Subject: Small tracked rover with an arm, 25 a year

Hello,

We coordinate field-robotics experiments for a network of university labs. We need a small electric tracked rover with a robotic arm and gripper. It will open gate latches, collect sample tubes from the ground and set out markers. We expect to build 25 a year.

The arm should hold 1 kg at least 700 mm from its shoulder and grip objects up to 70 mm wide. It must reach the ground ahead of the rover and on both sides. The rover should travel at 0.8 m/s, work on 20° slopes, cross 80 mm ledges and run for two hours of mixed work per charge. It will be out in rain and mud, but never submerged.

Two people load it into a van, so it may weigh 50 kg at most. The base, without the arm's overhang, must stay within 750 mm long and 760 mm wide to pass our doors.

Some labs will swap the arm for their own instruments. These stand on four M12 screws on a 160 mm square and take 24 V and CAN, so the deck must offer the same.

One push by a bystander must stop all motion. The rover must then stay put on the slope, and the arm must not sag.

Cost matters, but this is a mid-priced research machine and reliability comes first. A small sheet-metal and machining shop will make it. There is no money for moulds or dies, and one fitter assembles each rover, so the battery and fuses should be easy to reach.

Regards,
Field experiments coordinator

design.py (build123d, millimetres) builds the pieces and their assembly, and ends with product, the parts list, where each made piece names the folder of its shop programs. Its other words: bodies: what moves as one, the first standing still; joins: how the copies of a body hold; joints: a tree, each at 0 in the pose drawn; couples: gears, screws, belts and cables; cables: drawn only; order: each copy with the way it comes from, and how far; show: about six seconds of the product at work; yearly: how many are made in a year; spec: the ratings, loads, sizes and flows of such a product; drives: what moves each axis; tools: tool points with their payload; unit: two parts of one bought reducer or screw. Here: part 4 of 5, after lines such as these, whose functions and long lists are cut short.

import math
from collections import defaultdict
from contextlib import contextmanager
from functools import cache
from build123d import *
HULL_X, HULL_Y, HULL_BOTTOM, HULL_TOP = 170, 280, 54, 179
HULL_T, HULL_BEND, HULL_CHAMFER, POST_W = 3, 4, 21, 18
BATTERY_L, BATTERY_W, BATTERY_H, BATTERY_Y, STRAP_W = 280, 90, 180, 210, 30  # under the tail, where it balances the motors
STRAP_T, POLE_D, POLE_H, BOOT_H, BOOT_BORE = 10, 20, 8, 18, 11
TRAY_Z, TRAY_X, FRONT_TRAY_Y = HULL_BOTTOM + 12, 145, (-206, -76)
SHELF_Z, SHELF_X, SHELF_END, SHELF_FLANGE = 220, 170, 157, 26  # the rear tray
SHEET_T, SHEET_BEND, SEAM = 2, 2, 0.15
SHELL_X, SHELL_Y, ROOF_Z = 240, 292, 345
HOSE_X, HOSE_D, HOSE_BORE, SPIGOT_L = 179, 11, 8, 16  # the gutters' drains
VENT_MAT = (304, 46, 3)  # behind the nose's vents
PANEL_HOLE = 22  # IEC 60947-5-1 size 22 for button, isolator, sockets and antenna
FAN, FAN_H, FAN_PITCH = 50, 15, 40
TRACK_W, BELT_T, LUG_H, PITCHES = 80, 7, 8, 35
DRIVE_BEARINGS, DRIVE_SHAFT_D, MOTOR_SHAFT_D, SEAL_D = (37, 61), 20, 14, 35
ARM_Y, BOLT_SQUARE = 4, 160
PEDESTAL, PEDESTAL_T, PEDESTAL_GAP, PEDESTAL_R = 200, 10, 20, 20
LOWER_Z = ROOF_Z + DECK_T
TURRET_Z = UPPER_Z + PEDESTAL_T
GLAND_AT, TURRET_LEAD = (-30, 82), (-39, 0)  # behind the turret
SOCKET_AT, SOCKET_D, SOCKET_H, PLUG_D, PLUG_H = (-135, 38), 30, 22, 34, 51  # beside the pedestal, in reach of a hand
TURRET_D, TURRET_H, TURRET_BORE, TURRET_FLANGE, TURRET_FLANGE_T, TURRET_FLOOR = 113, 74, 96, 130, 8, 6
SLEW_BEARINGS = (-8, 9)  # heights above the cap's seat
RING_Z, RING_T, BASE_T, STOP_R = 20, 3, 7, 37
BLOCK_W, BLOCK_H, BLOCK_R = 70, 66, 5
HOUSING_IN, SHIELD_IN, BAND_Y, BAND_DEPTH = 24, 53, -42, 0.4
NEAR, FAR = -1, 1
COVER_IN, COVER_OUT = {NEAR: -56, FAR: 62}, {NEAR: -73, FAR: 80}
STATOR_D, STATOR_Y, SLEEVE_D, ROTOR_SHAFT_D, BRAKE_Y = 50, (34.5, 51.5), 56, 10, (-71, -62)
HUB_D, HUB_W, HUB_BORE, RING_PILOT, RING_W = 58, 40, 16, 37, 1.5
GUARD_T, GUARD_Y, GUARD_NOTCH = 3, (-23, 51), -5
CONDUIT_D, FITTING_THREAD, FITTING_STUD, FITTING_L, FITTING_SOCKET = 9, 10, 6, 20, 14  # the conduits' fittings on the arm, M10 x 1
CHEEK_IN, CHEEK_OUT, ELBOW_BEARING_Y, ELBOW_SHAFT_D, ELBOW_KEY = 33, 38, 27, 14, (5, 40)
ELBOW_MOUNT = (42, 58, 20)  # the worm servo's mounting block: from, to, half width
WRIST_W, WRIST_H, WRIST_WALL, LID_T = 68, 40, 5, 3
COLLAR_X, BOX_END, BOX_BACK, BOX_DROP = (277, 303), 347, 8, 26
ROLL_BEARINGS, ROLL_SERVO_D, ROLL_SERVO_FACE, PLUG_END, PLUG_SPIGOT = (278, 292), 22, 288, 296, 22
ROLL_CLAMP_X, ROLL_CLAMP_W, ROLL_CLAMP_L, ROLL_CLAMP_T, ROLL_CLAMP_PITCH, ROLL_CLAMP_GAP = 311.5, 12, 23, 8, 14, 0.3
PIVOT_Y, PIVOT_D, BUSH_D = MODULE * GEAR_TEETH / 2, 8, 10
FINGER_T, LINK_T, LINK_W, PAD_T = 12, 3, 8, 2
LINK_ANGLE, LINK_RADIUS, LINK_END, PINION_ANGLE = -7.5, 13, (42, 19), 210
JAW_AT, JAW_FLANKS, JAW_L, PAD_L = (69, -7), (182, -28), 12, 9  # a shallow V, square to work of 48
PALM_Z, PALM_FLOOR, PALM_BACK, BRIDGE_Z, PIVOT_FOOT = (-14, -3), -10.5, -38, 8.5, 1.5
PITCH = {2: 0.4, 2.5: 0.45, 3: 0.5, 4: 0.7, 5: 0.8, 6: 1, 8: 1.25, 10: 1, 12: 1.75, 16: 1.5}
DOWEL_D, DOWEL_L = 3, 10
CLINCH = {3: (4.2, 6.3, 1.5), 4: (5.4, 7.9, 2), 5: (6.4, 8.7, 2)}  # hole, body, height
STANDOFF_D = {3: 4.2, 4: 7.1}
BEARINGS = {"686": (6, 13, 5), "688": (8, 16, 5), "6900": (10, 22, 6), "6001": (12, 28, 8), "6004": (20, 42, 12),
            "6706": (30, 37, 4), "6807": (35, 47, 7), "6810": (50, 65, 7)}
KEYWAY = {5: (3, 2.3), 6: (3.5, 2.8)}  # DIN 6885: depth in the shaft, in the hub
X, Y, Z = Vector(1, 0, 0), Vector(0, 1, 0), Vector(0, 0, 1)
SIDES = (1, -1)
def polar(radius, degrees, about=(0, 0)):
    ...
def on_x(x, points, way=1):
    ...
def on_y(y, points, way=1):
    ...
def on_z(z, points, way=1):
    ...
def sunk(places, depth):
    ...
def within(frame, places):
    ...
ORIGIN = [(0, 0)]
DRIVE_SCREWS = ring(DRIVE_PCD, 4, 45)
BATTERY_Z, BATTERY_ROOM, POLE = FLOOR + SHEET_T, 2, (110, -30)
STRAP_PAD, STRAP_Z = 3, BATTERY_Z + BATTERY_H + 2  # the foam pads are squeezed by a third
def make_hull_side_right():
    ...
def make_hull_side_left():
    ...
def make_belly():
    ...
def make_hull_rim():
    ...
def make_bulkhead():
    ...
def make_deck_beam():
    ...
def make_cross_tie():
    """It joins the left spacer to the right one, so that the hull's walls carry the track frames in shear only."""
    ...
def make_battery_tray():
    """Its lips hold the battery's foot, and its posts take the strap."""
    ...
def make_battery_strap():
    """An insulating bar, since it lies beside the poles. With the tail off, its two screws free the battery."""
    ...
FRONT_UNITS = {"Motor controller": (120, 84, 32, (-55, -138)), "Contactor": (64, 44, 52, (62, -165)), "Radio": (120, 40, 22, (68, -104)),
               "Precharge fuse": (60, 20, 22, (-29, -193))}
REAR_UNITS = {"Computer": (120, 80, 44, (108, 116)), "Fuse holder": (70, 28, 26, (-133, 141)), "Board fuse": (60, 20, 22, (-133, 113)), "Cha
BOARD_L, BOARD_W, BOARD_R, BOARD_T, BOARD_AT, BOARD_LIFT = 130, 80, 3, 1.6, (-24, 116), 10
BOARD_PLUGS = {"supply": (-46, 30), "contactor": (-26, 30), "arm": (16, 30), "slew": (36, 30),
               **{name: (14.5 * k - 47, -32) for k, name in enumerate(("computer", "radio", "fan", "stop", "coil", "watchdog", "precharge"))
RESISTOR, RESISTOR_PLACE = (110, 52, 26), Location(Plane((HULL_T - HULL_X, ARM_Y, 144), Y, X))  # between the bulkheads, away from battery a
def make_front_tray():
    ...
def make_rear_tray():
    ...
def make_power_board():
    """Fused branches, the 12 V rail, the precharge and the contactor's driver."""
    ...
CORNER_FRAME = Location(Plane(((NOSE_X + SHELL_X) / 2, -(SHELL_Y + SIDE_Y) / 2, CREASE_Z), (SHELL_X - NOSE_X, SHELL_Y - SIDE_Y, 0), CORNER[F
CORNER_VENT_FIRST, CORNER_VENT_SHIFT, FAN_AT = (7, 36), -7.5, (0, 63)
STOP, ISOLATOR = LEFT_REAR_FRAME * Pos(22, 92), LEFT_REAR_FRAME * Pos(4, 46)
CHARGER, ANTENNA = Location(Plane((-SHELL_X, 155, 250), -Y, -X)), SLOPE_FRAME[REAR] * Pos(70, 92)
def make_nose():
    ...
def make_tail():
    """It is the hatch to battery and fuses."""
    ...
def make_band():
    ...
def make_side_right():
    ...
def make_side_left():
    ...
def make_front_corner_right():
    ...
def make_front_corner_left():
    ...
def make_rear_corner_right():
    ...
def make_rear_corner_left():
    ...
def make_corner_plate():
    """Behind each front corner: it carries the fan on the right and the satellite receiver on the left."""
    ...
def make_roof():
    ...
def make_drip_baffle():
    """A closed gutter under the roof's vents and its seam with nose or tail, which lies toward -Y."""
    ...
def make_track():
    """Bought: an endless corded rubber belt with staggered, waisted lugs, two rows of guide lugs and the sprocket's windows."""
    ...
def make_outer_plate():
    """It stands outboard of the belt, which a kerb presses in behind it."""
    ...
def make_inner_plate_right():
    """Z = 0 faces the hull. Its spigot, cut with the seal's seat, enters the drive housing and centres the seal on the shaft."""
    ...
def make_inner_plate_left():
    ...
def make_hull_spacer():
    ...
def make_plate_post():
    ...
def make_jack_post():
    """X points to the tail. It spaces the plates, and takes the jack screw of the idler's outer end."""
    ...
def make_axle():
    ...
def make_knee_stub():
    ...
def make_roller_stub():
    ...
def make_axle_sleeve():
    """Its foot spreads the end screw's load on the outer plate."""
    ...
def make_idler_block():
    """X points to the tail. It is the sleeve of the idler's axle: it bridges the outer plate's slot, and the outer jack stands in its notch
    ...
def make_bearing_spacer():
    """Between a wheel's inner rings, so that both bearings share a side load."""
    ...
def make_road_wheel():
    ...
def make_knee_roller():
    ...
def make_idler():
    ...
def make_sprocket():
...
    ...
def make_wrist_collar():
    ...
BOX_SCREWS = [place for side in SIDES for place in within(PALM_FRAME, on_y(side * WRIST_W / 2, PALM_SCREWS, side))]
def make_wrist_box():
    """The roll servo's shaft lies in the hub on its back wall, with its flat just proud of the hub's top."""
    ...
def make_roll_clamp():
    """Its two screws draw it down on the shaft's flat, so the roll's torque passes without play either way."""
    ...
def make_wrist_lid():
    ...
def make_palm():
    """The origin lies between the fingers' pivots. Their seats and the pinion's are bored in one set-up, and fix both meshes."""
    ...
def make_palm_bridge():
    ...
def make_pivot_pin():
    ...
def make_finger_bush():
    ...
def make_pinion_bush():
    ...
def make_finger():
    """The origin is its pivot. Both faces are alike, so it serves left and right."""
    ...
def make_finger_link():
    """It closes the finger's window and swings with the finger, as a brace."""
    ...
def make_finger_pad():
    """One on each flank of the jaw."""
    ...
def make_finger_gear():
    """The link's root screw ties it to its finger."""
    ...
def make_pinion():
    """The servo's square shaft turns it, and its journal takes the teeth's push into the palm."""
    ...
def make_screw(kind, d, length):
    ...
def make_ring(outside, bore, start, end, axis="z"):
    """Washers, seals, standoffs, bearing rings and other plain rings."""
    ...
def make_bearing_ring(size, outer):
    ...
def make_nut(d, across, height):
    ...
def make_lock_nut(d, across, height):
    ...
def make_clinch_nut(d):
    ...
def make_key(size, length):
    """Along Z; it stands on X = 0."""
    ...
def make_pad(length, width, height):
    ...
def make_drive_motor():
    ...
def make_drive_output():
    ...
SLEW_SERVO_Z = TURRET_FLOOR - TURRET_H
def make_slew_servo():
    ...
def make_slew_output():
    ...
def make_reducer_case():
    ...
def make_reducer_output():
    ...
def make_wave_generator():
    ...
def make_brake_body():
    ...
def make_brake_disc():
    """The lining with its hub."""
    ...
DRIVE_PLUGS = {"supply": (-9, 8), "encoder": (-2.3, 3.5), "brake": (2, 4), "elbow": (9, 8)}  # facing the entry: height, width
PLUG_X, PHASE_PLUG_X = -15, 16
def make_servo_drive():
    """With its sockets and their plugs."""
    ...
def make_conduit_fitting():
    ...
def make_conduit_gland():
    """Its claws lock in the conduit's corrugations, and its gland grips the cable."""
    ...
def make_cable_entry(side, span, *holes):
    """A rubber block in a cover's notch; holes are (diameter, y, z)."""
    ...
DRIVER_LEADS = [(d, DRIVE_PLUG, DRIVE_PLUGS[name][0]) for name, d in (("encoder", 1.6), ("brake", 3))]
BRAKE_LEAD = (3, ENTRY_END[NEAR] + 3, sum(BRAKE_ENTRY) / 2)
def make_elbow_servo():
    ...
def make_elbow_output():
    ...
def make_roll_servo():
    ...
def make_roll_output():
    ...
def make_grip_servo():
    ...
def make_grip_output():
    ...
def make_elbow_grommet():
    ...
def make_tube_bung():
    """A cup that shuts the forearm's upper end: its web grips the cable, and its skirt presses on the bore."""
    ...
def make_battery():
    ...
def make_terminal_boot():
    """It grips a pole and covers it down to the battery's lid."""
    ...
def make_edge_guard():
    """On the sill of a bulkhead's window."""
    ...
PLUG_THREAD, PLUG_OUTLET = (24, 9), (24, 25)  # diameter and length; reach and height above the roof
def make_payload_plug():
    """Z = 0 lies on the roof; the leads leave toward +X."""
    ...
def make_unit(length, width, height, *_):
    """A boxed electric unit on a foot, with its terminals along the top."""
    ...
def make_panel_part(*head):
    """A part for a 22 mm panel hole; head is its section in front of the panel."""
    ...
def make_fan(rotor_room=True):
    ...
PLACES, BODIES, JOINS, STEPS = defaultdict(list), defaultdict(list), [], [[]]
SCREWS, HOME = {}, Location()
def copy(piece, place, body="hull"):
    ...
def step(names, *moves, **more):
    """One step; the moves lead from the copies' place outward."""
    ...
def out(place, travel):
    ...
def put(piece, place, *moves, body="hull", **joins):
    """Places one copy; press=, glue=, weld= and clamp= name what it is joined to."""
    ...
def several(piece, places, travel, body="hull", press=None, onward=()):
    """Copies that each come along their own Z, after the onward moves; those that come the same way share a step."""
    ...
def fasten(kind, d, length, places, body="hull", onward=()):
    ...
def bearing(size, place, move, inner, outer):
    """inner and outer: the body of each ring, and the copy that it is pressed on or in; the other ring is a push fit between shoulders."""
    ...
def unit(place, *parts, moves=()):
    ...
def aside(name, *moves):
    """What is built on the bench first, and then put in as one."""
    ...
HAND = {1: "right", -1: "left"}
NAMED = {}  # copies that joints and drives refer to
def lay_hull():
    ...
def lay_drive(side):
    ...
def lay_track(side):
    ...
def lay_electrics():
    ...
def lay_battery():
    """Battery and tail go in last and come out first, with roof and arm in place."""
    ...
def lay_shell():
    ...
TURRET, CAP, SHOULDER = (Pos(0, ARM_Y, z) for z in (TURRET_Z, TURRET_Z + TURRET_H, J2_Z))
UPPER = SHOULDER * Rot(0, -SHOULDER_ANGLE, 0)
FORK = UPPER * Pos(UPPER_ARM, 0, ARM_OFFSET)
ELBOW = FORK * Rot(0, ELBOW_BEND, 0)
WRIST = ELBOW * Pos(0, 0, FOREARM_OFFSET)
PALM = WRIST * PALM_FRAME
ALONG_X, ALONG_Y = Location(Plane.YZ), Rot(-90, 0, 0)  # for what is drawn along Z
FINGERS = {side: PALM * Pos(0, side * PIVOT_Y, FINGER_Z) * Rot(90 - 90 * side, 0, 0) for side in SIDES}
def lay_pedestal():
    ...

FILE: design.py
def lay_turret():
    with aside("turret", Z * 20):
        put("Turret", TURRET)
        NAMED["slew"] = unit(CAP, ("Slew servo", "hull"), ("Slew servo shaft", "turret"), moves=[Z * 90])
        fasten("Sunk screw", 4, 12, within(TURRET, on_z(0, SLEW_SERVO_SCREWS, -1)))
        put("Key 5x20", CAP * Pos(MOTOR_SHAFT_D / 2 - KEYWAY[5][0], 0, SLEW_KEY[0]), X * 10, Z * 20, body="turret")
    fasten("Cap screw", 6, 16, within(TURRET, on_z(TURRET_FLANGE_T, TURRET_FEET)))
    with aside("turret cap", Z * 40):
        cap = put("Turret cap", CAP)
        fasten("Cap screw", 4, 8, within(CAP, SLEW_STOP))
        for start, way in zip(SLEW_BEARINGS, (-15, 15)):
            bearing("6810", CAP * Pos(0, 0, start), Z * way, ("turret", None), ("hull", cap))
            if way < 0:
                put("Slew spacer", CAP * Pos(0, 0, start + BEARINGS["6810"][2]), Z * 30, body="turret")
        put("Face seal", CAP, Z * 10, press=cap)
        put("Spindle", CAP, Z * 40, body="turret")
        put("Slew retainer", CAP, Z * -15, body="turret")
        fasten("Cap screw", 4, 12, within(CAP, on_z(SLEW_BEARINGS[0] - 4, SPINDLE_SCREWS, -1)), "turret")
    fasten("Cap screw", 4, 12, within(CAP, on_z(CAP_SEAT, CAP_SCREWS)))


def lay_shoulder():
    fix = lambda *screw: fasten(*screw[:3], within(SHOULDER, screw[3]), "turret")
    part = lambda piece, *moves, **joins: put(piece, SHOULDER, *moves, body="turret", **joins)
    with aside("shoulder block", Z * 20):
        base = part("Shoulder base")
        several("Dowel", within(SHOULDER, on_z(BLOCK_BOTTOM + DOWEL_OUT - DOWEL_L, HOUSING_DOWELS)), 12, "turret", press=base)
        part("Gear housing", Z * 20)
        housing = part("Motor housing", Z * 20)
        fix("Sunk screw", 4, 14, on_z(BLOCK_BOTTOM - BASE_T, HOUSING_FEET, -1))
    fix("Sunk screw", 5, 16, on_z(BLOCK_BOTTOM, SPINDLE_SCREWS))
    put("Encoder head", SHOULDER * on_y(HOUSING_IN, [(0, -25.5)], -1)[0], Y * -10, Z * 70, body="turret", glue=housing)
    with aside("hub", Z * 70):
        hub = put("Shoulder hub", UPPER, body="upper arm")
        several("Conduit gland", [UPPER * HUB_FITTING], 30, "upper arm")
        put("Shoulder encoder ring", UPPER, Y * 10, body="upper arm", glue=hub)
    reducer = [copy("Reducer case", SHOULDER, "turret"), copy("Reducer output", UPPER, "upper arm"), copy("Wave generator", SHOULDER, "rotor")]
    step(reducer, Y * -50)
    with aside("bearing plate", Y * -20):
        plate = part("Bearing plate")
        bearing("686", SHOULDER * Pos(0, ROTOR_BEARING_Y[0], 0) * ALONG_Y, Y * -15, ("rotor", None), ("turret", plate))
        part("Rotor seal", Y * 10, press=plate)
        put("Wave collar", SHOULDER, Y * 10, body="rotor")
    fix("Black cap screw", 3, 30, on_y(PLATE_FLANGE_Y, REDUCER_SCREWS, -1))
    with aside("trunnion", Y * 45):
        trunnion = put("Trunnion", UPPER, body="upper arm")
        bearing("6807", SHOULDER * Pos(0, TRUNNION_BEARING_Y, 0) * ALONG_Y, Y * -20, ("upper arm", trunnion), ("turret", None))
    fasten("Black cap screw", 4, 60, within(UPPER, on_y(TRUNNION_END - 4.2, HUB_SCREWS)), "upper arm")
    with aside("rotor", Y * 135):
        shaft = put("Rotor shaft", SHOULDER, body="rotor")
        put("Shoulder rotor", SHOULDER, Y * 35, body="rotor", glue=shaft)
        bearing("688", SHOULDER * Pos(0, ROTOR_BEARING_Y[1], 0) * ALONG_Y, Y * 15, ("rotor", shaft), ("turret", None))
        put("Encoder magnet", SHOULDER * Pos(0, ROTOR_END, 0) * ALONG_Y, Y * 10, body="rotor", glue=shaft)
    with aside("end shield", Y * 40):
        part("Shoulder stator", Y * -25, glue=part("End shield"))
    unit(SHOULDER, ("Brake", "turret"), ("Brake disc", "rotor"), moves=[Y * -15])
    fix("Cap screw", 2.5, 10, on_y(BRAKE_Y[0] + 2.7, BRAKE_SCREWS, -1))
    several("Wide washer M2.5", end := within(SHOULDER, on_y(BRAKE_HUB_END, ORIGIN, -1)), 8, "rotor")
    fasten("Black button screw", 2.5, 6, sunk(end, -0.8), "rotor")
    part("Servo drive", Y * 10)
    fix("Cap screw", 2.5, 6, on_y(DRIVER_Y + 1.6, DRIVER_SCREWS))
    for side, name, length in ((FAR, "Driver", 30), (NEAR, "Brake", 20)):
        with aside(f"{name.lower()} cover", Y * side * 25):
            part(f"{name} cable entry", Y * -side * 20, glue=part(f"{name} cover"))
            if side == FAR:
                several("Conduit gland", within(SHOULDER, DRIVER_FITTINGS), 12, "turret")
        fix("Black cap screw", 3, length, on_y(COVER_OUT[side] - side * COVER_SINK, COVER_SCREWS, side))
    put("Shoulder guard", SHOULDER * Pos(BLOCK_W / 2, 0, 0) * ALONG_X, X * 15, body="turret")
    fix("Cap screw", 3, 8, on_x(BLOCK_W / 2 + GUARD_T, GUARD_SCREWS))
    fix("Cap screw", 3, 6, SHOULDER_TIE)
    fix("Cap screw", 4, 8, [BRACKET_SCREW])


def lay_arm():
    along, onward, up = Plane(UPPER).x_dir, Plane(ELBOW).x_dir, Plane(ELBOW).z_dir
    put("Upper arm", UPPER, along * 45, body="upper arm")
    put("Elbow fork", FORK, along * 45, body="upper arm")
    fasten("Sunk screw", 4, 10, within(UPPER, ARM_SCREWS), "upper arm")
    fasten("Cap screw", 3, 5, within(FORK, CLIP_SCREWS[3]), "upper arm")
    fasten("Cap screw", 2.5, 6, within(FORK, CLIP_SCREWS[2.5]), "upper arm")
    NAMED["elbow"] = [copy("Elbow servo", ELBOW, "forearm"), copy("Elbow servo output", FORK, "upper arm")]
    step(NAMED["elbow"], along * 50)
    with aside("elbow shaft", Y * -70):
        shaft = put("Elbow shaft", keyed := FORK * ALONG_Y * Rot(0, 0, -90), body="upper arm")
        put("Key 5x40", keyed * Pos(ELBOW_SHAFT_D / 2 - KEYWAY[5][0], 0, 0), out(FORK, 10), body="upper arm")
    put("Elbow encoder ring", FORK, Y * 20, body="upper arm", glue=shaft)
    part = lambda piece, *moves, **joins: put(piece, ELBOW, *moves, body="forearm", **joins)
    fix = lambda *screw: fasten(*screw[:3], within(ELBOW, screw[3]), "forearm")
    with aside("elbow housing", up * -25, onward * 30):
        housing = part("Elbow housing")
        several("Dowel", within(ELBOW, sunk(FOREARM_DOWEL, DOWEL_L)), 12, "forearm", press=housing)
    for side, name in ((-1, "Near cheek"), (1, "Far cheek")):
        with aside(name.lower(), Y * side * 20):
            plate = part(name)
            bearing("6900", ELBOW * on_y(side * ELBOW_BEARING_Y, ORIGIN, side)[0], Y * -side * 15, ("upper arm", None), ("forearm", plate))
            if side > 0:
                put("Encoder head", ELBOW * Location(Plane((0, BOSS_Y, 16), X, -Y)), Y * -10, body="forearm", glue=plate)
        fix("Button screw", 5, 25, on_y(side * CHEEK_OUT, [MOUNT_SCREW], side))
        fix("Sunk screw", 4, 12, on_y(side * CHEEK_OUT, [CHEEK_SCREW], side))
    put("Cable eye", ELBOW * Location(Plane.XZ.offset(WAIST_Y)), Y * -15, body="forearm")
    fix("Black button screw", 3, 8, on_y(-WAIST_Y - EYE_T, EYE_SCREWS, -1))
    fix("Cap screw", 3, 6, ELBOW_TIE)
    with aside("forearm", up * 40):
        tube = put("Forearm", WRIST, body="forearm")
        put("Tube bung", WRIST, onward * -15, body="forearm", press=tube)
        lay_wrist(tube)
        several("Spring pin", within(WRIST, sunk(PLUG_PIN, 4)), 8, "forearm", press=tube)
    cover = part("Elbow cover", up * 30)
    part("Elbow grommet", up * 10, press=cover)
    JOINS.extend([tube, half, "clamp"] for half in (housing, cover))
    fix("Black button screw", 4, 16, on_z(WING_Z, CLAMP_SCREWS))
    fix("Button screw", 4, 8, COVER_TIE)

def lay_wrist(tube):
    onward, up = Plane(WRIST).x_dir, Plane(WRIST).z_dir
    fix = lambda *screw: fasten(*screw[:3], within(WRIST, screw[3]), "wrist")
    with aside("wrist", onward * 70):
        put("Wrist plug", WRIST, body="forearm", glue=tube)
        NAMED["roll"] = unit(WRIST, ("Roll servo", "forearm"), ("Roll servo shaft", "wrist"), moves=[onward * -70])
        with aside("wrist collar", onward * 45):
            collar = put("Wrist collar", WRIST, body="wrist")
            fix("Black cap screw", 4, 8, ROLL_STOP)
            for start, way in zip(ROLL_BEARINGS, (-15, 20)):
                bearing("6706", WRIST * Pos(start, 0, 0) * ALONG_X, onward * way, ("forearm", None), ("wrist", collar))
                if way < 0:
                    put("Roll spacer", WRIST * Pos(start + BEARINGS["6706"][2], 0, 0) * ALONG_X, onward * 30, body="forearm")
        put("Roll retainer", WRIST * Pos(PLUG_END, 0, 0) * ALONG_X, onward * 25, body="forearm")
        fasten("Cap screw", 2, 12, within(WRIST, on_x(PLUG_END + ROLL_RETAINER_T, ROLL_SCREWS)), "forearm")
        box = put("Wrist box", WRIST, onward * 20, body="wrist")
        put("Wrist grommet", WRIST * Pos(COLLAR_X[1], 0, GRIP_LEAD_Z) * ALONG_X, onward * 18, body="wrist", press=box)
        fix("Black cap screw", 3, 30, on_x(COLLAR_X[0] + 3.2, COLLAR_SCREWS, -1))
        clamp = put("Roll clamp", WRIST, up * 20, body="wrist")
        JOINS.extend([NAMED["roll"][1], half, "clamp"] for half in (box, clamp))
        fix("Black cap screw", 4, 16, on_z(ROLL_FLAT + ROLL_CLAMP_T, ROLL_CLAMP_SCREWS))
        with aside("gripper", onward * 60):
            lay_gripper()
        fix("Button screw", 3, 10, BOX_SCREWS)
        put("Wrist lid", WRIST, up * 15, body="wrist")
        fix("Button screw", 3, 8, on_z(WRIST_H / 2, LID_SCREWS))
        fix("Black button screw", 2.5, 8, on_z(WRIST_H / 2, LID_FRONT_SCREWS))
        fix("Button screw", 3, 6, COLLAR_TIES[3])
        fix("Cap screw", 2.5, 5, COLLAR_TIES[2.5])
        fix("Cap screw", 2, 4, BOX_TIES)


def lay_gripper():
    up = Plane(PALM).z_dir
    fix = lambda *screw: fasten(*screw[:3], within(PALM, screw[3]), "wrist")
    put("Pinion bush", PALM * Pos(PINION_AT), up * 15, body="wrist", press=put("Palm", PALM, body="wrist"))
    several("Pivot pin", within(PALM, on_z(0, PIVOTS)), 20, "wrist")
    fix("Black button screw", 4, 8, on_z(PALM_Z[0], PIVOTS, -1))
    for side, frame in FINGERS.items():
        body, pivot = f"{HAND[side]} finger", PALM * Pos(0, side * PIVOT_Y)
        with aside(body, up * 30):
            finger = put("Finger", frame, body=body)
            for flank, turn in zip(JAW_FLANKS, (90, -90)):
                pad = frame * Location(Plane(polar(PAD_L / 2 + 0.9, flank, JAW_AT), polar(1, flank), polar(1, flank + turn)))
                put("Finger pad", pad, out(pad, 10), body=body, glue=finger)
            for face in SIDES:
                put("Finger link", frame * Pos(0, 0, face * (FINGER_T - LINK_T) / 2), out(frame, face * 10), body=body)
            gear = put("Finger gear", pivot * Rot(0, 0, side * LINK_ANGLE + GEAR_PHASE), up * -10, body=body)
            put("Finger bush", pivot, up * 25, body=body, press=[finger, gear])
            fasten("Button screw", 3, 16, within(frame, on_z(side * FINGER_T / 2, [LINK_ROOT, LINK_END], side)), body)
            several("Lock nut M3", within(frame, on_z(-side * FINGER_T / 2, [LINK_END], -side)), 10, body)
    put("Palm bridge", PALM * Pos(0, 0, BRIDGE_Z), up * 10, body="wrist")
    fix("Button screw", 4, 8, on_z(BRIDGE_Z + SHEET_T, PIVOTS))
    with aside("grip servo", up * 30):
        NAMED["grip"] = [copy("Grip servo", PALM, "wrist"), copy("Grip servo shaft", pinion := PALM * Pos(PINION_AT) * Rot(0, 0, PINION_ANGLE - 180), "pinion")]
        step(NAMED["grip"])
        put("Pinion", pinion, up * -15, body="pinion")
    fix("Black cap screw", 2.5, 16, on_z(PALM_Z[0], GRIP_SERVO_SCREWS, -1))


def lay_out():
    lay_hull()
    for side in SIDES:
        lay_drive(side)
    lay_electrics()
    lay_shell()
    for side in SIDES:
        lay_track(side)
    lay_pedestal()
    lay_turret()
    lay_shoulder()
    lay_arm()
    lay_battery()
    put("Payload plug", Pos(*SOCKET_AT, ROOF_Z), Z * 30)


def copies(piece, shape=None):
    shape = make_screw(*SCREWS[piece]) if shape is None else shape
    return [place * shape for place in PLACES[piece]]


lay_out()

if __name__ == "__main__":
    assembly = Compound(children=[
        *copies("Belly", make_belly()),  # Belly
        *copies("Hull side right", make_hull_side_right()),  # Hull side right
        *copies("Hull side left", make_hull_side_left()),  # Hull side left
        *copies("Battery tray", make_battery_tray()),  # Battery tray
        *copies("Hull rim", make_hull_rim()),  # Hull rim
        *copies("Bulkhead", make_bulkhead()),  # Bulkhead
        *copies("Standoff M4", make_ring(STANDOFF_D[4], 4, 0, TRAY_Z - HULL_BOTTOM)),  # Standoff M4
        *copies("Clinch nut M4", make_clinch_nut(4)),  # Clinch nut M4
        *copies("Edge guard", make_edge_guard()),  # Edge guard
        *copies("Deck beam", make_deck_beam()),  # Deck beam
        *copies("Cross tie", make_cross_tie()),  # Cross tie
        *copies("Drive motor", make_drive_motor()),  # Drive motor
        *copies("Drive motor shaft", make_drive_output()),  # Drive motor shaft
        *copies("Key 5x14", make_key(5, 14)),  # Key 5x14
        *copies("Coupling", make_coupling()),  # Coupling
        *copies("Drive housing", make_drive_housing()),  # Drive housing
        *copies("Drive shaft", make_drive_shaft()),  # Drive shaft
        *copies("Bearing 6004 inner ring", make_bearing_ring("6004", outer=False)),  # Bearing 6004 inner ring
        *copies("Bearing 6004 outer ring", make_bearing_ring("6004", outer=True)),  # Bearing 6004 outer ring
        *copies("Key 5x12", make_key(5, 12)),  # Key 5x12
        *copies("Seal sleeve", make_seal_sleeve()),  # Seal sleeve
        *copies("Hull spacer", make_hull_spacer()),  # Hull spacer
        *copies("Inner plate right", make_inner_plate_right()),  # Inner plate right
        *copies("Inner plate left", make_inner_plate_left()),  # Inner plate left
        *copies("Lip seal", make_ring(SEAL_D + 0.2, 24.8, 0, 4)),  # Lip seal
        *copies("Axle", make_axle()),  # Axle
        *copies("Knee stub", make_knee_stub()),  # Knee stub
        *copies("Plate post", make_plate_post()),  # Plate post
        *copies("Jack post", make_jack_post()),  # Jack post
        *copies("Tension lug", make_tension_lug()),  # Tension lug
        *copies("Nut M6", make_nut(6, 10, 5.2)),  # Nut M6
        *copies("Roller bracket", make_roller_bracket()),  # Roller bracket
        *copies("Tension slide", make_tension_slide()),  # Tension slide
        *copies("Roller stub", make_roller_stub()),  # Roller stub
        *copies("Battery", make_battery()),  # Battery
        *copies("Terminal boot", make_terminal_boot()),  # Terminal boot
        *copies("Battery strap", make_battery_strap()),  # Battery strap
        *copies("Clinch nut M5", make_clinch_nut(5)),  # Clinch nut M5
        *copies("Strap pad", make_pad(50, STRAP_W - 8, STRAP_PAD)),  # Strap pad
        *copies("Braking resistor", make_unit(*RESISTOR)),  # Braking resistor
        *copies("Front tray", make_front_tray()),  # Front tray
        *copies("Motor controller", make_unit(*FRONT_UNITS["Motor controller"])),  # Motor controller
        *copies("Contactor", make_unit(*FRONT_UNITS["Contactor"])),  # Contactor
        *copies("Precharge fuse", make_unit(*FRONT_UNITS["Precharge fuse"])),  # Precharge fuse
        *copies("Fuse holder", make_unit(*REAR_UNITS["Fuse holder"])),  # Fuse holder
        *copies("Rear tray", make_rear_tray()),  # Rear tray
        *copies("Computer", make_unit(*REAR_UNITS["Computer"])),  # Computer
        *copies("Radio", make_unit(*FRONT_UNITS["Radio"])),  # Radio
        *copies("Charge fuse", make_unit(*REAR_UNITS["Charge fuse"])),  # Charge fuse
        *copies("Board fuse", make_unit(*REAR_UNITS["Board fuse"])),  # Board fuse
        *copies("Standoff M3", make_ring(STANDOFF_D[3], 3, 0, BOARD_LIFT)),  # Standoff M3
        *copies("Power board", make_power_board()),  # Power board
        *copies("Side right", make_side_right()),  # Side right
        *copies("Front corner right", make_front_corner_right()),  # Front corner right
        *copies("Corner plate", make_corner_plate()),  # Corner plate
        *copies("Clinch nut M3", make_clinch_nut(3)),  # Clinch nut M3
        *copies("Fan", make_fan()),  # Fan
        *copies("Rear corner right", make_rear_corner_right()),  # Rear corner right
        *copies("Side left", make_side_left()),  # Side left
        *copies("Front corner left", make_front_corner_left()),  # Front corner left
        *copies("Satellite receiver", make_fan(rotor_room=False)),  # Satellite receiver
        *copies("Rear corner left", make_rear_corner_left()),  # Rear corner left
        *copies("Nose", make_nose()),  # Nose
        *copies("Vent mat", make_pad(*VENT_MAT)),  # Vent mat
        *copies("Tail", make_tail()),  # Tail
        *copies("Stop button", make_panel_part((29, 0), (29, 8), (20, 8), (20, 14), (40, 16), (40, 22), (28, 27))),  # Stop button
        *copies("Panel nut", make_nut(PANEL_HOLE, 27, 5)),  # Panel nut
        *copies("Isolator", make_panel_part((32, 0), (32, 5), (18, 7), (16, 20))),  # Isolator
        *copies("Charge socket", make_panel_part((30, 0), (30, 3), (26, 3), (26, 12))),  # Charge socket
        *copies("Antenna", make_panel_part((54, 0), (54, 7), (46, 12))),  # Antenna
        *copies("Band", make_band()),  # Band
        *copies("Roof", make_roof()),  # Roof
        *copies("Drip baffle", make_drip_baffle()),  # Drip baffle
        *copies("Insert M3", make_ring(4, 3, -4, 0)),  # Insert M3
        *copies("Drain hose", make_ring(HOSE_D, HOSE_BORE, 0, 150)),  # Drain hose
        *copies("Key 6x32", make_key(6, 32)),  # Key 6x32
        *copies("Sprocket", make_sprocket()),  # Sprocket
        *copies("Wide washer M8", make_ring(24, 8.4, 0, 2)),  # Wide washer M8
        *copies("Knee roller", make_knee_roller()),  # Knee roller
        *copies("Road wheel", make_road_wheel()),  # Road wheel
        *copies("Bearing 6001 inner ring", make_bearing_ring("6001", outer=False)),  # Bearing 6001 inner ring
        *copies("Bearing 6001 outer ring", make_bearing_ring("6001", outer=True)),  # Bearing 6001 outer ring
        *copies("Bearing spacer", make_bearing_spacer()),  # Bearing spacer
        *copies("Idler", make_idler()),  # Idler
        *copies("Axle sleeve", make_axle_sleeve()),  # Axle sleeve
        *copies("Idler block", make_idler_block()),  # Idler block
        *copies("Washer M8", make_ring(16, 8.4, 0, 1.6)),  # Washer M8
        *copies("Track", make_track()),  # Track
        *copies("Outer plate", make_outer_plate()),  # Outer plate
        *copies("Deck plate", make_deck_plate()),  # Deck plate
        *copies("Payload socket", make_panel_part((SOCKET_D, 0), (SOCKET_D, SOCKET_H - PLUG_THREAD[1]), (PLUG_THREAD[0], SOCKET_H - PLUG_THREAD[1]), (PLUG_THREAD[0], SOCKET_H - 1))),  # Payload socket
        *copies("Payload plug", make_payload_plug()),  # Payload plug
        *copies("Lower plate", make_lower_plate()),  # Lower plate
        *copies("Pedestal spacer", make_pedestal_spacer()),  # Pedestal spacer
        *copies("Upper plate", make_upper_plate()),  # Upper plate
        *copies("Washer M12", make_ring(24, 13, 0, 2.5)),  # Washer M12
        *copies("Conduit fitting", make_conduit_fitting()),  # Conduit fitting
        *copies("Turret", make_turret()),  # Turret
        *copies("Slew servo", make_slew_servo()),  # Slew servo
        *copies("Slew servo shaft", make_slew_output()),  # Slew servo shaft
        *copies("Key 5x20", make_key(5, 20)),  # Key 5x20
        *copies("Turret cap", make_turret_cap()),  # Turret cap
        *copies("Bearing 6810 inner ring", make_bearing_ring("6810", outer=False)),  # Bearing 6810 inner ring
        *copies("Bearing 6810 outer ring", make_bearing_ring("6810", outer=True)),  # Bearing 6810 outer ring
        *copies("Slew spacer", make_slew_spacer()),  # Slew spacer
        *copies("Face seal", make_ring(SEAL_RECESS + 0.2, 68, SLEW_BEARINGS[1] + 7, RING_Z + 0.7)),  # Face seal
        *copies("Spindle", make_spindle()),  # Spindle
        *copies("Slew retainer", make_slew_retainer()),  # Slew retainer
        *copies("Shoulder base", make_shoulder_base()),  # Shoulder base
        *copies("Dowel", make_ring(DOWEL_D, 0, 0, DOWEL_L)),  # Dowel
        *copies("Gear housing", make_gear_housing()),  # Gear housing
        *copies("Motor housing", make_motor_housing()),  # Motor housing
        *copies("Encoder head", make_pad(7, 7, 2)),  # Encoder head
        *copies("Shoulder hub", make_shoulder_hub()),  # Shoulder hub
        *copies("Conduit gland", make_conduit_gland()),  # Conduit gland
        *copies("Shoulder encoder ring", make_ring(54, RING_PILOT, HUB_W / 2, HUB_W / 2 + RING_W, "y")),  # Shoulder encoder ring
        *copies("Reducer case", make_reducer_case()),  # Reducer case
        *copies("Reducer output", make_reducer_output()),  # Reducer output
        *copies("Wave generator", make_wave_generator()),  # Wave generator
        *copies("Bearing 6807 inner ring", make_bearing_ring("6807", outer=False)),  # Bearing 6807 inner ring
        *copies("Bearing 6807 outer ring", make_bearing_ring("6807", outer=True)),  # Bearing 6807 outer ring
        *copies("Bearing plate", make_bearing_plate()),  # Bearing plate
        *copies("Rotor seal", make_ring(ROTOR_SEAL[1] + 0.2, ROTOR_SEAL[0] - 0.2, ROTOR_SEAL_Y - ROTOR_SEAL[2], ROTOR_SEAL_Y, "y")),  # Rotor seal
        *copies("Wave collar", make_wave_collar()),  # Wave collar
        *copies("Trunnion", make_trunnion()),  # Trunnion
        *copies("Rotor shaft", make_rotor_shaft()),  # Rotor shaft
        *copies("Shoulder rotor", make_ring(29.2, ROTOR_SHAFT_D + 0.04, STATOR_Y[0] + 1, STATOR_Y[1] - 1, "y")),  # Shoulder rotor
        *copies("Shoulder stator", make_ring(STATOR_D - 0.04, 30, *STATOR_Y, "y")),  # Shoulder stator
        *copies("End shield", make_end_shield()),  # End shield
        *copies("Bearing 688 inner ring", make_bearing_ring("688", outer=False)),  # Bearing 688 inner ring
        *copies("Bearing 688 outer ring", make_bearing_ring("688", outer=True)),  # Bearing 688 outer ring
        *copies("Encoder magnet", make_ring(6, 0, 0, 2.5)),  # Encoder magnet
        *copies("Servo drive", make_servo_drive()),  # Servo drive
        *copies("Driver cover", make_driver_cover()),  # Driver cover
        *copies("Driver cable entry", make_cable_entry(FAR, DRIVER_ENTRY, *DRIVER_LEADS)),  # Driver cable entry
        *copies("Brake cover", make_brake_cover()),  # Brake cover
        *copies("Brake cable entry", make_cable_entry(NEAR, BRAKE_ENTRY, BRAKE_LEAD)),  # Brake cable entry
        *copies("Bearing 686 inner ring", make_bearing_ring("686", outer=False)),  # Bearing 686 inner ring
        *copies("Bearing 686 outer ring", make_bearing_ring("686", outer=True)),  # Bearing 686 outer ring
        *copies("Brake", make_brake_body()),  # Brake
        *copies("Brake disc", make_brake_disc()),  # Brake disc
        *copies("Wide washer M2.5", make_ring(8, 2.7, 0, 0.8)),  # Wide washer M2.5
        *copies("Shoulder guard", make_shoulder_guard()),  # Shoulder guard
        *copies("Upper arm", make_upper_arm()),  # Upper arm
        *copies("Elbow fork", make_elbow_fork()),  # Elbow fork
        *copies("Elbow servo", make_elbow_servo()),  # Elbow servo
        *copies("Elbow servo output", make_elbow_output()),  # Elbow servo output
        *copies("Elbow shaft", make_elbow_shaft()),  # Elbow shaft
        *copies("Key 5x40", make_key(5, 40)),  # Key 5x40
        *copies("Elbow encoder ring", make_ring(38, ELBOW_SHAFT_D + 0.03, BOSS_Y - 6, BOSS_Y - 2.5, "y")),  # Elbow encoder ring
        *copies("Elbow housing", make_elbow_housing()),  # Elbow housing
        *copies("Near cheek", make_near_cheek()),  # Near cheek
        *copies("Bearing 6900 inner ring", make_bearing_ring("6900", outer=False)),  # Bearing 6900 inner ring
        *copies("Bearing 6900 outer ring", make_bearing_ring("6900", outer=True)),  # Bearing 6900 outer ring
        *copies("Far cheek", make_far_cheek()),  # Far cheek
        *copies("Cable eye", make_cable_eye()),  # Cable eye
        *copies("Forearm", make_forearm()),  # Forearm
        *copies("Tube bung", make_tube_bung()),  # Tube bung
        *copies("Wrist plug", make_wrist_plug()),  # Wrist plug
        *copies("Spring pin", make_ring(2.03, 1.2, 0, 4)),  # Spring pin
        *copies("Roll servo", make_roll_servo()),  # Roll servo
        *copies("Roll servo shaft", make_roll_output()),  # Roll servo shaft
        *copies("Wrist collar", make_wrist_collar()),  # Wrist collar
        *copies("Bearing 6706 inner ring", make_bearing_ring("6706", outer=False)),  # Bearing 6706 inner ring
        *copies("Bearing 6706 outer ring", make_bearing_ring("6706", outer=True)),  # Bearing 6706 outer ring
        *copies("Roll spacer", make_roll_spacer()),  # Roll spacer
        *copies("Roll retainer", make_roll_retainer()),  # Roll retainer
        *copies("Wrist box", make_wrist_box()),  # Wrist box
        *copies("Wrist grommet", make_ring(4.6, 2.6, 0, ROLL_HUB_X[1] - COLLAR_X[1])),  # Wrist grommet
        *copies("Roll clamp", make_roll_clamp()),  # Roll clamp
        *copies("Palm", make_palm()),  # Palm
        *copies("Pinion bush", make_pinion_bush()),  # Pinion bush
        *copies("Pivot pin", make_pivot_pin()),  # Pivot pin
        *copies("Finger", make_finger()),  # Finger
        *copies("Finger pad", make_finger_pad()),  # Finger pad
        *copies("Finger link", make_finger_link()),  # Finger link
        *copies("Finger gear", make_finger_gear()),  # Finger gear
        *copies("Finger bush", make_finger_bush()),  # Finger bush
        *copies("Lock nut M3", make_lock_nut(3, 5.5, 4)),  # Lock nut M3
        *copies("Palm bridge", make_palm_bridge()),  # Palm bridge
        *copies("Grip servo", make_grip_servo()),  # Grip servo
        *copies("Grip servo shaft", make_grip_output()),  # Grip servo shaft
        *copies("Pinion", make_pinion()),  # Pinion
        *copies("Wrist lid", make_wrist_lid()),  # Wrist lid
        *copies("Elbow cover", make_elbow_cover()),  # Elbow cover
        *copies("Elbow grommet", make_elbow_grommet()),  # Elbow grommet
        *copies("Black button screw M2.5x6"),  # Black button screw M2.5x6
        *copies("Black button screw M2.5x8"),  # Black button screw M2.5x8
        *copies("Black button screw M3x8"),  # Black button screw M3x8
        *copies("Black button screw M4x16"),  # Black button screw M4x16
        *copies("Black button screw M4x8"),  # Black button screw M4x8
        *copies("Black button screw M8x16"),  # Black button screw M8x16
        *copies("Black button screw M8x20"),  # Black button screw M8x20
        *copies("Black cap screw M2.5x16"),  # Black cap screw M2.5x16
        *copies("Black cap screw M3x20"),  # Black cap screw M3x20
        *copies("Black cap screw M3x30"),  # Black cap screw M3x30
        *copies("Black cap screw M4x16"),  # Black cap screw M4x16
        *copies("Black cap screw M4x60"),  # Black cap screw M4x60
        *copies("Black cap screw M4x8"),  # Black cap screw M4x8
        *copies("Black cap screw M8x110"),  # Black cap screw M8x110
        *copies("Button screw M3x10"),  # Button screw M3x10
        *copies("Button screw M3x16"),  # Button screw M3x16
        *copies("Button screw M3x18"),  # Button screw M3x18
        *copies("Button screw M3x6"),  # Button screw M3x6
        *copies("Button screw M3x8"),  # Button screw M3x8
        *copies("Button screw M4x10"),  # Button screw M4x10
        *copies("Button screw M4x16"),  # Button screw M4x16
        *copies("Button screw M4x8"),  # Button screw M4x8
        *copies("Button screw M5x10"),  # Button screw M5x10
        *copies("Button screw M5x12"),  # Button screw M5x12
        *copies("Button screw M5x16"),  # Button screw M5x16
        *copies("Button screw M5x25"),  # Button screw M5x25
        *copies("Button screw M6x16"),  # Button screw M6x16
        *copies("Button screw M6x20"),  # Button screw M6x20
        *copies("Button screw M8x16"),  # Button screw M8x16
        *copies("Button screw M8x20"),  # Button screw M8x20
        *copies("Cap screw M12x70"),  # Cap screw M12x70
        *copies("Cap screw M2.5x10"),  # Cap screw M2.5x10
        *copies("Cap screw M2.5x5"),  # Cap screw M2.5x5
        *copies("Cap screw M2.5x6"),  # Cap screw M2.5x6
        *copies("Cap screw M2x12"),  # Cap screw M2x12
        *copies("Cap screw M2x4"),  # Cap screw M2x4
        *copies("Cap screw M3x5"),  # Cap screw M3x5
        *copies("Cap screw M3x6"),  # Cap screw M3x6
        *copies("Cap screw M3x8"),  # Cap screw M3x8
        *copies("Cap screw M4x12"),  # Cap screw M4x12
        *copies("Cap screw M4x8"),  # Cap screw M4x8
        *copies("Cap screw M5x90"),  # Cap screw M5x90
        *copies("Cap screw M6x16"),  # Cap screw M6x16
        *copies("Hex bolt M8x35"),  # Hex bolt M8x35
        *copies("Jack screw M6x40"),  # Jack screw M6x40
        *copies("Jack screw M6x45"),  # Jack screw M6x45
        *copies("Sunk screw M4x10"),  # Sunk screw M4x10
        *copies("Sunk screw M4x12"),  # Sunk screw M4x12
        *copies("Sunk screw M4x14"),  # Sunk screw M4x14
        *copies("Sunk screw M5x16"),  # Sunk screw M5x16
        *copies("Sunk screw M6x20"),  # Sunk screw M6x20
        *copies("Sunk screw M8x25"),  # Sunk screw M8x25
    ])


# ======== The product

RED, BLACK, ANODISED, STEEL, BLACK_ZINC = "#dc2a1e paint", "#1d1e20 paint", "#202225 anodised", "stainless steel", "#2a2b2e zinc steel"
MADE = {
    ("aluminium 5052-H32", BLACK): ["Belly", "Hull side right", "Hull side left", "Hull rim", "Bulkhead", "Battery tray", "Corner plate"],
    ("PA12", "black plastic"): ["Drip baffle"],
    ("aluminium 5052-H32", RED): ["Nose", "Tail", "Band", "Side right", "Side left", "Front corner right", "Front corner left", "Rear corner right",
                                  "Rear corner left", "Roof", "Outer plate"],
    ("aluminium 5052-H32", "aluminium"): ["Front tray", "Rear tray"],
    ("phenolic laminate", "#6b4226 plastic"): ["Battery strap"],
    ("aluminium 6061-T6", ANODISED): [
        "Inner plate right", "Inner plate left", "Hull spacer", "Plate post", "Jack post", "Axle sleeve", "Idler block", "Bearing spacer", "Sprocket",
        "Drive housing", "Tension slide", "Tension lug", "Roller bracket", "Deck plate", "Lower plate",
        "Upper plate", "Pedestal spacer", "Turret", "Turret cap", "Shoulder base", "Gear housing", "Motor housing", "End shield", "Brake cover",
        "Driver cover", "Shoulder guard", "Shoulder hub", "Near cheek", "Far cheek", "Elbow housing", "Elbow cover", "Cable eye", "Forearm",
        "Wrist plug", "Wrist collar", "Wrist box", "Wrist lid", "Palm", "Palm bridge", "Finger", "Finger link"],
    ("aluminium 6063-T6", ANODISED): ["Upper arm"],
    ("aluminium 7075-T6", ANODISED): ["Elbow fork"],
    ("aluminium 6061-T6", "#c9cacc anodised"): ["Spindle"],
    ("aluminium 6061-T6", "aluminium"): ["Deck beam", "Cross tie", "Slew spacer", "Roll spacer", "Slew retainer", "Trunnion", "Bearing plate"],
    ("stainless steel 303", STEEL): ["Axle", "Knee stub", "Roller stub", "Seal sleeve", "Pivot pin", "Wave collar"],
    ("stainless steel 304", STEEL): ["Roll retainer"],
    ("alloy steel 42CrMo4", "blackened steel"): ["Coupling", "Rotor shaft"],
    ("alloy steel 42CrMo4", BLACK_ZINC): ["Drive shaft", "Elbow shaft", "Roll clamp"],
    ("acetal (POM)", "black plastic"): ["Knee roller", "Road wheel", "Idler"],
    ("steel C45", BLACK_ZINC): ["Finger gear", "Pinion"],
    ("phosphor bronze", "bronze"): ["Finger bush", "Pinion bush"],
    ("rubber NBR", "black rubber"): ["Finger pad"],
    ("FR4", "green plastic"): ["Power board"],
}


def bought(name, finish, grams=None, threads=(), **more):
    return {"bought": name, "finish": finish, **({"grams": grams} if grams else {}), **({"threads": list(threads)} if threads else {}), **more}


def thread(places, d, depth, male=False, pitch=None):
    return [{"male": male, "d": d, "pitch": pitch or PITCH[d], "from": list(p.position), "to": list(p.position - out(p, depth))} for p in places]


def pair(fixed, moving, name, grams, threads=()):
    return {fixed: bought(name, "black plastic", grams[0], threads), moving: bought(name, "steel", grams[1])}


PANEL_THREAD = thread([HOME], PANEL_HOLE, 14, True, 1.5)
REDUCER = "flat strain wave reducer size 17, 62 mm, 100:1, with cross-roller output bearing, 27 N m average, 37 peak"
BOUGHT = {
    "Track": bought(f"endless corded rubber track {TRACK_W} wide, {PITCHES} pitches of 40.8", "#2a2b2c rubber", 1450, material="rubber NR"),
    **pair("Drive motor", "Drive motor shaft", "brushless gear motor 24 V 200 W 3000 rpm, planetary 24:1, with encoder and a power-off brake of 10 N m at the output", (1690, 48),
           thread(on_z(-HULL_T, DRIVE_SCREWS), 5, 11)),
    **pair("Slew servo", "Slew servo shaft", "geared servo actuator 24 V 20 W, 300:1, with absolute output encoder, CAN and a power-off brake that holds 20 N m", (460, 66),
           thread(on_z(SLEW_SERVO_Z, SLEW_SERVO_SCREWS, -1), 4, 8)),

    **pair("Elbow servo", "Elbow servo output", "worm gear servo actuator 24 V 30 W, 400:1, self-locking, with encoder, CAN and a 12 V 2 A bus output", (290, 40),
           thread([place for side in SIDES for place in on_y(side * ELBOW_MOUNT[2], [MOUNT_SCREW], side)], 5, 9)),
    **pair("Roll servo", "Roll servo shaft", "planetary gear servo 22 mm, 12 V 8 W, 250:1, with absolute output encoder, serial bus", (105, 7),
           thread(on_x(ROLL_SERVO_FACE, ROLL_SCREWS), 2, 4)),
    **pair("Grip servo", "Grip servo shaft", "low-profile metal-geared bus servo 12 V 10 W, 300:1, 2.4 N m, with absolute encoder", (53, 2),
           thread(on_z(PALM_Z[1], GRIP_SERVO_SCREWS, -1), 2.5, 7)),
    **pair("Shoulder stator", "Shoulder rotor", "frameless brushless motor 50 mm, 24 V 50 W, 0.36 N m", (95, 55)),
    **pair("Brake", "Brake disc", "enclosed spring-applied brake 24 V 4 W, 0.5 N m", (70, 12)),
    "Reducer case": bought(REDUCER, "steel", 180),
    "Reducer output": bought(REDUCER, "steel", 170, thread(on_y(PILOT_DEPTH - HUB_W / 2, HUB_SCREWS), 4, 14)),
    "Wave generator": bought(REDUCER, "steel", 55),
    "Servo drive": bought("servo drive board 24 V 10 A with on-axis magnetic encoder, brake output and CAN", "green plastic", 12),
    "Encoder magnet": bought("MAGNET 6x2.5", "steel"),
    "Shoulder encoder ring": bought("magnetic ring 54 x 37 for an absolute encoder", "black plastic", 8),
    "Elbow encoder ring": bought("magnetic ring 38 x 14 on a hub, for an absolute encoder", "black plastic", 12),
    "Encoder head": bought("absolute encoder read head 5 V 0.1 W", "green plastic", 0.3),
    "Battery": bought("LiFePO4 battery 25.6 V 20 Ah with protection board, thermistor and carrying strap", "#27415f plastic", 4800),
    "Motor controller": bought("two-channel brushless motor controller 24 V, 2 x 30 A, with brake outputs, 30 V braking chopper, safe-stop input and CAN", "aluminium", 420),
    "Braking resistor": bought("aluminium-clad braking resistor 3.3 ohms, rated for 150 W, with thermal switch", "aluminium", 180),
    "Terminal boot": bought("straight insulating boot for an M6 battery terminal", "black rubber", 3, material="rubber EPDM"),
    "Precharge fuse": bought("covered mini blade fuse holder with 2 A fuse", "black plastic", 20),
    "Contactor": bought("two-pole DC contactor 50 A with mirror contact, coil 24 V 3 W", "black plastic", 180),
    "Fuse holder": bought("covered MIDI fuse holder with 40 A fuse", "black plastic", 50),
    "Charge fuse": bought("covered blade fuse holder with 15 A fuse", "black plastic", 20),
    "Board fuse": bought("covered mini blade fuse holder with 15 A fuse", "black plastic", 20),
    "Computer": bought("embedded computer 12 V 15 W with inertial sensor and CAN, on a heat sink", "aluminium", 480),
    "Radio": bought("radio modem and router 12 V 3 W", "grey plastic", 130),
    "Satellite receiver": bought("satellite receiver 5 V 0.6 W, USB", "grey plastic", 40),
    "Fan": bought("fan 50 x 15, 12 V 1.5 W, with filter", "black plastic", 28),
    "Stop button": bought("sealed emergency stop button 22 mm, latching, two break contacts, 24 V 3 A", "red plastic", 45, PANEL_THREAD),
    "Isolator": bought("sealed battery isolator switch 22 mm, 48 V 50 A", "black plastic", 60, PANEL_THREAD),
    "Charge socket": bought("sealed charge socket 22 mm, 29.2 V 10 A, with cap", "black plastic", 25, PANEL_THREAD),
    "Antenna": bought("puck antenna for satellite and radio, 22 mm stud", "black plastic", 70, PANEL_THREAD),
    "Payload socket": bought("sealed payload socket 22 mm with panel gasket, 24 V 15 A and CAN", "black plastic", 30,
                             PANEL_THREAD + thread([Pos(0, 0, SOCKET_H - 1)], PLUG_THREAD[0], PLUG_THREAD[1] - 1, True, 1.5)),
    "Payload plug": bought("sealed keyed angle plug with M24 coupling ring, 24 V 15 A and CAN", "black plastic", 35, thread([Pos(0, 0, SOCKET_H)], *PLUG_THREAD, pitch=1.5)),
    "Panel nut": bought("lock nut M22 x 1.5", "black plastic", 3, thread([Pos(0, 0, 5)], PANEL_HOLE, 5, pitch=1.5)),
    "Conduit fitting": bought("swivel conduit fitting M16 x 1.5", "black plastic", 9, thread([HOME], 16, 8, True)),
    "Conduit gland": bought("locking conduit fitting M10 x 1 with strain-relief gland, for 9 mm conduit", "black plastic", 4, thread([HOME], FITTING_THREAD, FITTING_STUD, True)),
    "Elbow grommet": bought("split oval grommet 15 x 9, pierced to suit", "black rubber", 0.5, material="rubber EPDM"),
    "Tube bung": bought("split sealing bung for a 28 mm bore and one 5 mm cable", "black rubber", 4, material="rubber EPDM"),
    "Driver cable entry": bought("split cable entry 15 x 8, pierced to suit", "black rubber", 0.7, material="rubber EPDM"),
    "Brake cable entry": bought("split cable entry 12 x 6", "black rubber", 0.4, material="rubber EPDM"),
    "Vent mat": bought("self-adhesive water-repellent filter mat 304 x 46", "black rubber", 3, material="foam"),
    "Wrist grommet": bought("sleeve grommet 4.5 x 15", "black rubber", 0.2, material="rubber EPDM"),
    "Lip seal": bought("shaft seal 25 x 35 x 4", "black rubber", 4, material="rubber NBR"),
    "Rotor seal": bought("shaft seal {} x {} x {}".format(*ROTOR_SEAL), "black rubber", 0.3, material="rubber NBR"),
    "Drain hose": bought(f"drain hose {HOSE_BORE} x {HOSE_D}, 150 long", "black rubber", 8, material="rubber EPDM"),
    "Edge guard": bought(f"edge guard for {HULL_T} mm sheet, 216 long", "black rubber", 9, material="rubber EPDM"),
    "Face seal": bought("axial face seal 68 x 76", "black rubber", 4, material="rubber NBR"),
    "Strap pad": bought("self-adhesive foam pad 22 x 50", "black rubber", 1, material="foam"),
    "Wide washer M8": bought("wide washer ISO 7093 M8", BLACK_ZINC, 6),
    "Wide washer M2.5": bought("wide washer DIN 9021 M2.5", STEEL, 0.3),
    "Dowel": bought(f"ISO2338 {DOWEL_D}x{DOWEL_L}", STEEL),
    "Spring pin": bought("spring pin ISO 8752 2 x 4", BLACK_ZINC, material="spring steel"),
    "Insert M3": bought("INSERT M3x4", "brass"),
    "Standoff M3": bought(f"STANDOFF M3x{BOARD_LIFT}", STEEL),
    "Standoff M4": bought(f"STANDOFF M4x{TRAY_Z - HULL_BOTTOM}", STEEL),
    **{f"Washer M{d}": bought(f"ISO7089 M{d}", STEEL) for d in (8, 12)},
    "Nut M6": bought("ISO4032 M6", STEEL),
    "Lock nut M3": bought("ISO10511 M3", STEEL),
    **{f"Clinch nut M{d}": bought(f"CLINCH M{d}", STEEL) for d in CLINCH},
    **{f"Key {size}x{length}": bought(f"parallel key DIN 6885 A {size} x {size} x {length}", "steel", material="steel C45") for size, length in ((5, 12), (5, 14), (5, 20), ELBOW_KEY, (6, 32))},
    **{f"Bearing {size} {side} ring": bought(f"BEARING {size}" if size not in ("6706", "6807", "6810") else "sealed ball bearing {} ({} x {} x {})".format(size, *BEARINGS[size]), "steel")
       for size in BEARINGS for side in ("inner", "outer")},
    **{name: bought(f"{kind} M{d}x{length}", BLACK_ZINC if name.startswith(("Black", "Sunk")) else STEEL) for name, (kind, d, length) in SCREWS.items()},
}


def spot(frame, *point):
    return [round(v, 3) for v in (frame * Pos(*point)).position]


def hinge(name, on, moves, frame, axis, turn=None, **more):
    way = (frame * Pos(axis)).position - frame.position
    return {"name": name, "type": "hinge", "on": on, "moves": moves, "at": spot(frame, 0, 0, 0), "axis": [round(v, 6) for v in way], **({"range": turn} if turn else {}), **more}


def cable(d, *corners, radius=None, finish="black rubber"):
    """A cable through corners (body, point); it rounds each with 3.3 diameters, or with the radius given if the legs allow it."""
    points = [Vector(point) for _, point in corners]
    legs = [b - a for a, b in zip(points, points[1:])]
    through = [(corners[0][0], points[0], legs[0])]
    for k, (come, go) in enumerate(zip(legs, legs[1:]), 1):
        room = min(come.length * (0.9 if k == 1 else 0.49), go.length * (0.9 if k == len(legs) - 1 else 0.49))
        back = min(room, (radius or 3.3 * d) * math.tan(math.radians(come.get_angle(go)) / 2) + 0.5)
        through += [(corners[k][0], points[k] + leg.normalized() * way * back, leg) for leg, way in ((come, -1), (go, 1))]
    through.append((corners[-1][0], points[-1], legs[-1]))
    return {"d": d, "finish": finish, "through": [[body, [round(v, 2) for v in at], [round(v, 4) for v in leg.normalized()]] for body, at, leg in through]}


def threaded(*lengths):
    """The thinnest of those that follow each other, drawn on through the others, which are its conduit."""
    return {**min(lengths, key=lambda length: length["d"]), "through": lengths[0]["through"][:1] + [point for length in lengths for point in length["through"][1:]]}


def lying(body, frame, *points):
    return [(body, spot(frame, *point)) for point in points]


def terminal(name, side=1, shift=0, row=0):
    length, _, height, (x, y) = {**FRONT_UNITS, **REAR_UNITS}[name]
    return [(x + side * (length - 24) / 4 + shift, y + row, (TRAY_Z if name in FRONT_UNITS else SHELF_Z) + SHEET_T + height)]


def plug(name, shift=0):
    return [(BOARD_AT[0] + BOARD_PLUGS[name][0] + shift, BOARD_AT[1] + BOARD_PLUGS[name][1], SHELF_Z + BOARD_LIFT + BOARD_T)]


def pole(side, shift=0, row=0):
    return [(side * POLE[0] + shift, BATTERY_Y + POLE[1] + row, BATTERY_Z + BATTERY_H + POLE_H)]


def rear_of(place, shift=0, row=0, depth=30, lead=16):
    return [spot(place, shift, row, -depth), spot(place, shift, row, -depth - lead)]


def run(d, start, end, height, *via, finish="black rubber"):
    """Inside the hull: upright leads rise to their own height, at which they pass each other and the bulkheads' windows."""
    start, end = (points if len(points) > 1 else [*points, (*points[0][:2], height)] for points in (start, end))
    return cable(d, *lying("hull", HOME, *start, *((x, y, height) for x, y in via), *end[::-1]), finish=finish)


PLUS, SIGNAL = "red rubber", "grey rubber"
SOCKET = Pos(*SOCKET_AT, ROOF_Z)
FAN_BACK = 2 * SHEET_T + CLINCH[3][2] + FAN_H
FAN_LEAD = rear_of(CORNER_FRAME * Pos(FAN_AT), depth=FAN_BACK)
RECEIVER_LEAD = lambda shift: [(-x, y, z) for x, y, z in rear_of(CORNER_FRAME * Pos(FAN_AT), shift, depth=FAN_BACK)]
PLUG_LEAD = lambda shift: (SOCKET_AT[0] + PLUG_OUTLET[0], SOCKET_AT[1] - ARM_Y + shift, ROOF_Z + PLUG_OUTLET[1] - TURRET_Z)
UNDER_TURRET = LOWER_Z + PEDESTAL_T + 5 - TURRET_Z
DRIVE_LEAD = lambda name, x=PLUG_X: (x, DRIVE_PLUG, DRIVE_PLUGS[name][0])
FIRST_GLAND, SECOND_GLAND, CONDUIT_END, CONDUIT_BEND = *DRIVER_FITTINGS, FITTING_L - FITTING_SOCKET, 28
along_axis = lambda place, *reaches: [spot(place, 0, 0, reach) for reach in reaches]
# The first conduit hangs in a bight behind the turret, with the length to wrap it either way; the second one's bight pays out as the arm goes down.
# Every end is locked in a fitting, and the glands on the arm grip the cables too, so no pull reaches a plug.
FIRST_CONDUIT = cable(CONDUIT_D, *lying("hull", TURRET, (*GLAND_AT, 6), (*GLAND_AT, 92), (-80, 57, 92), (-80, 57, 6), (-86, -1, 6)),
                      *lying("turret", SHOULDER, (-86, -1, -12), *along_axis(FIRST_GLAND, 53, CONDUIT_END)), radius=CONDUIT_BEND)
SECOND_CONDUIT = cable(CONDUIT_D, *lying("turret", SHOULDER, *along_axis(SECOND_GLAND, CONDUIT_END, 80), (-112, 6, 2)),
                       *lying("upper arm", UPPER, (-4, 2, 70), *along_axis(HUB_FITTING, 39, CONDUIT_END)), radius=CONDUIT_BEND)
INTO_DRIVE = lambda gland, name: [*along_axis(gland, CONDUIT_END, -FITTING_STUD - 1.5), DRIVE_LEAD(name, PLUG_X - 3), DRIVE_LEAD(name)]
SERVICE_LOOP = [(-38, 100), (-38, 175), (70, 175), (70, 250), (-70, 250)]  # of the antenna's leads, over the battery
ROLL_LOOP = [(PLUG_END + 4 + k / 7, *polar(12, 45 * k - 90)) for k in range(1, 16)]  # two turns, which open to 15.5 and close to 10 between the roll's stops

# Rails; each fuse stands where its thinner wire begins: the precharge's beside the motor controller, the others on the rear tray
#   25.6 V battery, 40 A, 10 mm2: battery > 40 A fuse > isolator > contactor and the board's fuse
#   29.2 V charge, 10 A, 2.5 mm2: socket > 15 A fuse > the 40 A fuse's output, and back from the battery's minus
#   25.6 V board, 2.5 mm2: 15 A fuse > power board
#   25.6 V tracks, from the contactor's first pole: motor controller (2 x 30 A; each motor takes 7 A, and 15 A at its peak)
#   braking, 9 A: if a full battery refuses the tracks' current, the controller's chopper holds the bus at 30 V through the resistor, which can take 270 W
#   25.6 V arm, from its second pole: 7.5 A fuse > shoulder and elbow (0.75 mm2, 4.5 A); 3 A fuse > slew (0.5 mm2, 2 A at its peak)
#   25.6 V contactor coil, 0.12 A: the board's 3 A fuse > stop button > coil > the board's MOSFET, which the computer's watchdog holds on
#   25.6 V precharge, 0.25 A: stop button > 100 ohms > diode > one 0.33 mm2 core > 2 A fuse > motor controller, whose capacitors are full before the contactor closes
#   12 V, 3 A, from the board's converter, which bears 60 V behind a clamp of 48: computer 1.25 A, radio 0.25 A, fan 0.13 A
#   12 V, 2 A, current-limited, from the elbow servo's auxiliary output: roll and grip servos
#   5 V, 0.5 A: the computer's USB feeds the satellite receiver; servo drive and elbow servo each feed their encoder head
# Drivers and their cables
#   track motors with their encoders and brakes: motor controller, one 8 mm hybrid cable each; CAN from the computer
#   slew servo (own driver, encoder and brake): 4 mm bus cable from the payload plug
#   shoulder stator (6 A), brake, rotor magnet and output encoder: servo drive, fed by the first conduit; three 1.5 mm wires, 3 and 1.6 mm leads
#   elbow servo (own driver, 3 A) and its encoder head: 4.5 mm bus cable through the second conduit and the upper arm
#   roll servo: 5 mm bus cable through the forearm; grip servo: flat cable with two turns of slack round the roll axis
#   stop button: one contact opens the coil, so it cuts every motor and lets all brakes close; the other opens the motor controller's safe-stop input
#   contactor's mirror contact: computer, which drops its watchdog at each stop, and raises it only on the operator's reset and if the poles did open
# The power board's leads fit only a plug of their own pin-out; on the board stand
#   supply, arm and slew: XT30 male; contactor: XT30 female; computer, radio and fan: JST XH, 2 ways; coil: XH, 3; stop: XH, 4; watchdog: XH, 5; precharge: JST VH, 2
# Only the antenna's two leads go to the tail; their loop lets it be lifted off and laid down, where a hand unplugs them.
CABLES = [
    run(6, pole(-1), terminal("Fuse holder", 1, 0, -2), 278, finish=PLUS),
    run(6, terminal("Fuse holder", -1, -3, 3), rear_of(ISOLATOR, -5, 3, lead=22), 272, (-174, 178), finish=PLUS),
    run(6, terminal("Fuse holder", -1, 4, -3), terminal("Charge fuse", 1, -2, 3), 272, finish=PLUS),
    run(4, terminal("Charge fuse", -1), rear_of(CHARGER, 6), 266, (-196, 112), finish=PLUS),
    run(4, pole(1, 2.4, 2.2), rear_of(CHARGER, -6), 294, (-194, 161)),
    run(6, terminal("Contactor", -1, 3, -3), rear_of(ISOLATOR, 5, 3, lead=22), 286, (-85, 66), (-180, 164), finish=PLUS),
    run(6, terminal("Board fuse", -1, -2, 3), rear_of(ISOLATOR, 0, -6, lead=22), 272, (-182, 164), finish=PLUS),
    run(4, terminal("Board fuse", 1, 1, 4), plug("supply", 2.5), 258, (-85, 120), finish=PLUS),
    run(4, pole(1, -2.4, 2.2), plug("supply", -2.5), 282),
    run(6, pole(1, 0, -2.4), terminal("Motor controller", -1, -13, 3), 277, (50, 130)),
    run(6, terminal("Contactor", 1, -3, 3), terminal("Motor controller", 1, 11, 3), 145, finish=PLUS),
    run(6, terminal("Motor controller", 1, 11, -3), terminal("Precharge fuse", 1), 124, finish=PLUS),
    run(6, terminal("Motor controller", -1, -6.5, 3), [spot(RESISTOR_PLACE, -21.5, 0, RESISTOR[2] + lead) for lead in (0, 55.5)], RESISTOR_PLACE.position.Z),
    run(6, plug("contactor"), terminal("Contactor", 1, 0, -3), 290, finish=PLUS),
    run(3, plug("stop"), rear_of(STOP, 5, lead=12), 288, (-100, 160), (-160, 172)),
    run(3, terminal("Motor controller", -1, 14, 4), rear_of(STOP, -2, 5, lead=12), 298, (-100, 160), (-160, 172), finish=SIGNAL),
    run(3, plug("coil"), terminal("Contactor", -1, -1), 264),
    run(3, terminal("Computer", -1, 6, -4), terminal("Contactor", 1, 5), 278, finish=SIGNAL),
    run(2, plug("precharge"), terminal("Precharge fuse", -1), 260, finish=PLUS),
    run(4, plug("computer"), terminal("Computer", -1, -10), 282),
    run(3, plug("watchdog"), terminal("Computer", -1, -14, -4), 282, finish=SIGNAL),
    run(3, plug("radio"), terminal("Radio", -1, -5), 256),
    run(2.5, plug("fan"), FAN_LEAD, 256),
    run(5, plug("arm"), rear_of(SOCKET, 0, 6), 274),
    run(4, plug("slew"), rear_of(SOCKET, lead=12), 272),
    run(3, terminal("Computer", -1, -6), rear_of(SOCKET, 6, lead=12), 292, finish=SIGNAL),
    run(3, terminal("Computer", 1, -13), terminal("Motor controller", 1, -5, 4), 282, finish=SIGNAL),
    run(4, terminal("Computer", 1, -14, -4), terminal("Radio", 1, 10, 4), 280, finish=SIGNAL),
    run(4, terminal("Computer", 1, -7, -4), RECEIVER_LEAD(-5), 290, finish=SIGNAL),
    run(3, terminal("Radio", -1, -12, 4), rear_of(ANTENNA, -5, lead=32), 264, *SERVICE_LOOP),
    run(3, RECEIVER_LEAD(5), rear_of(ANTENNA, 5, lead=28), 269, (-100, -20), *SERVICE_LOOP),
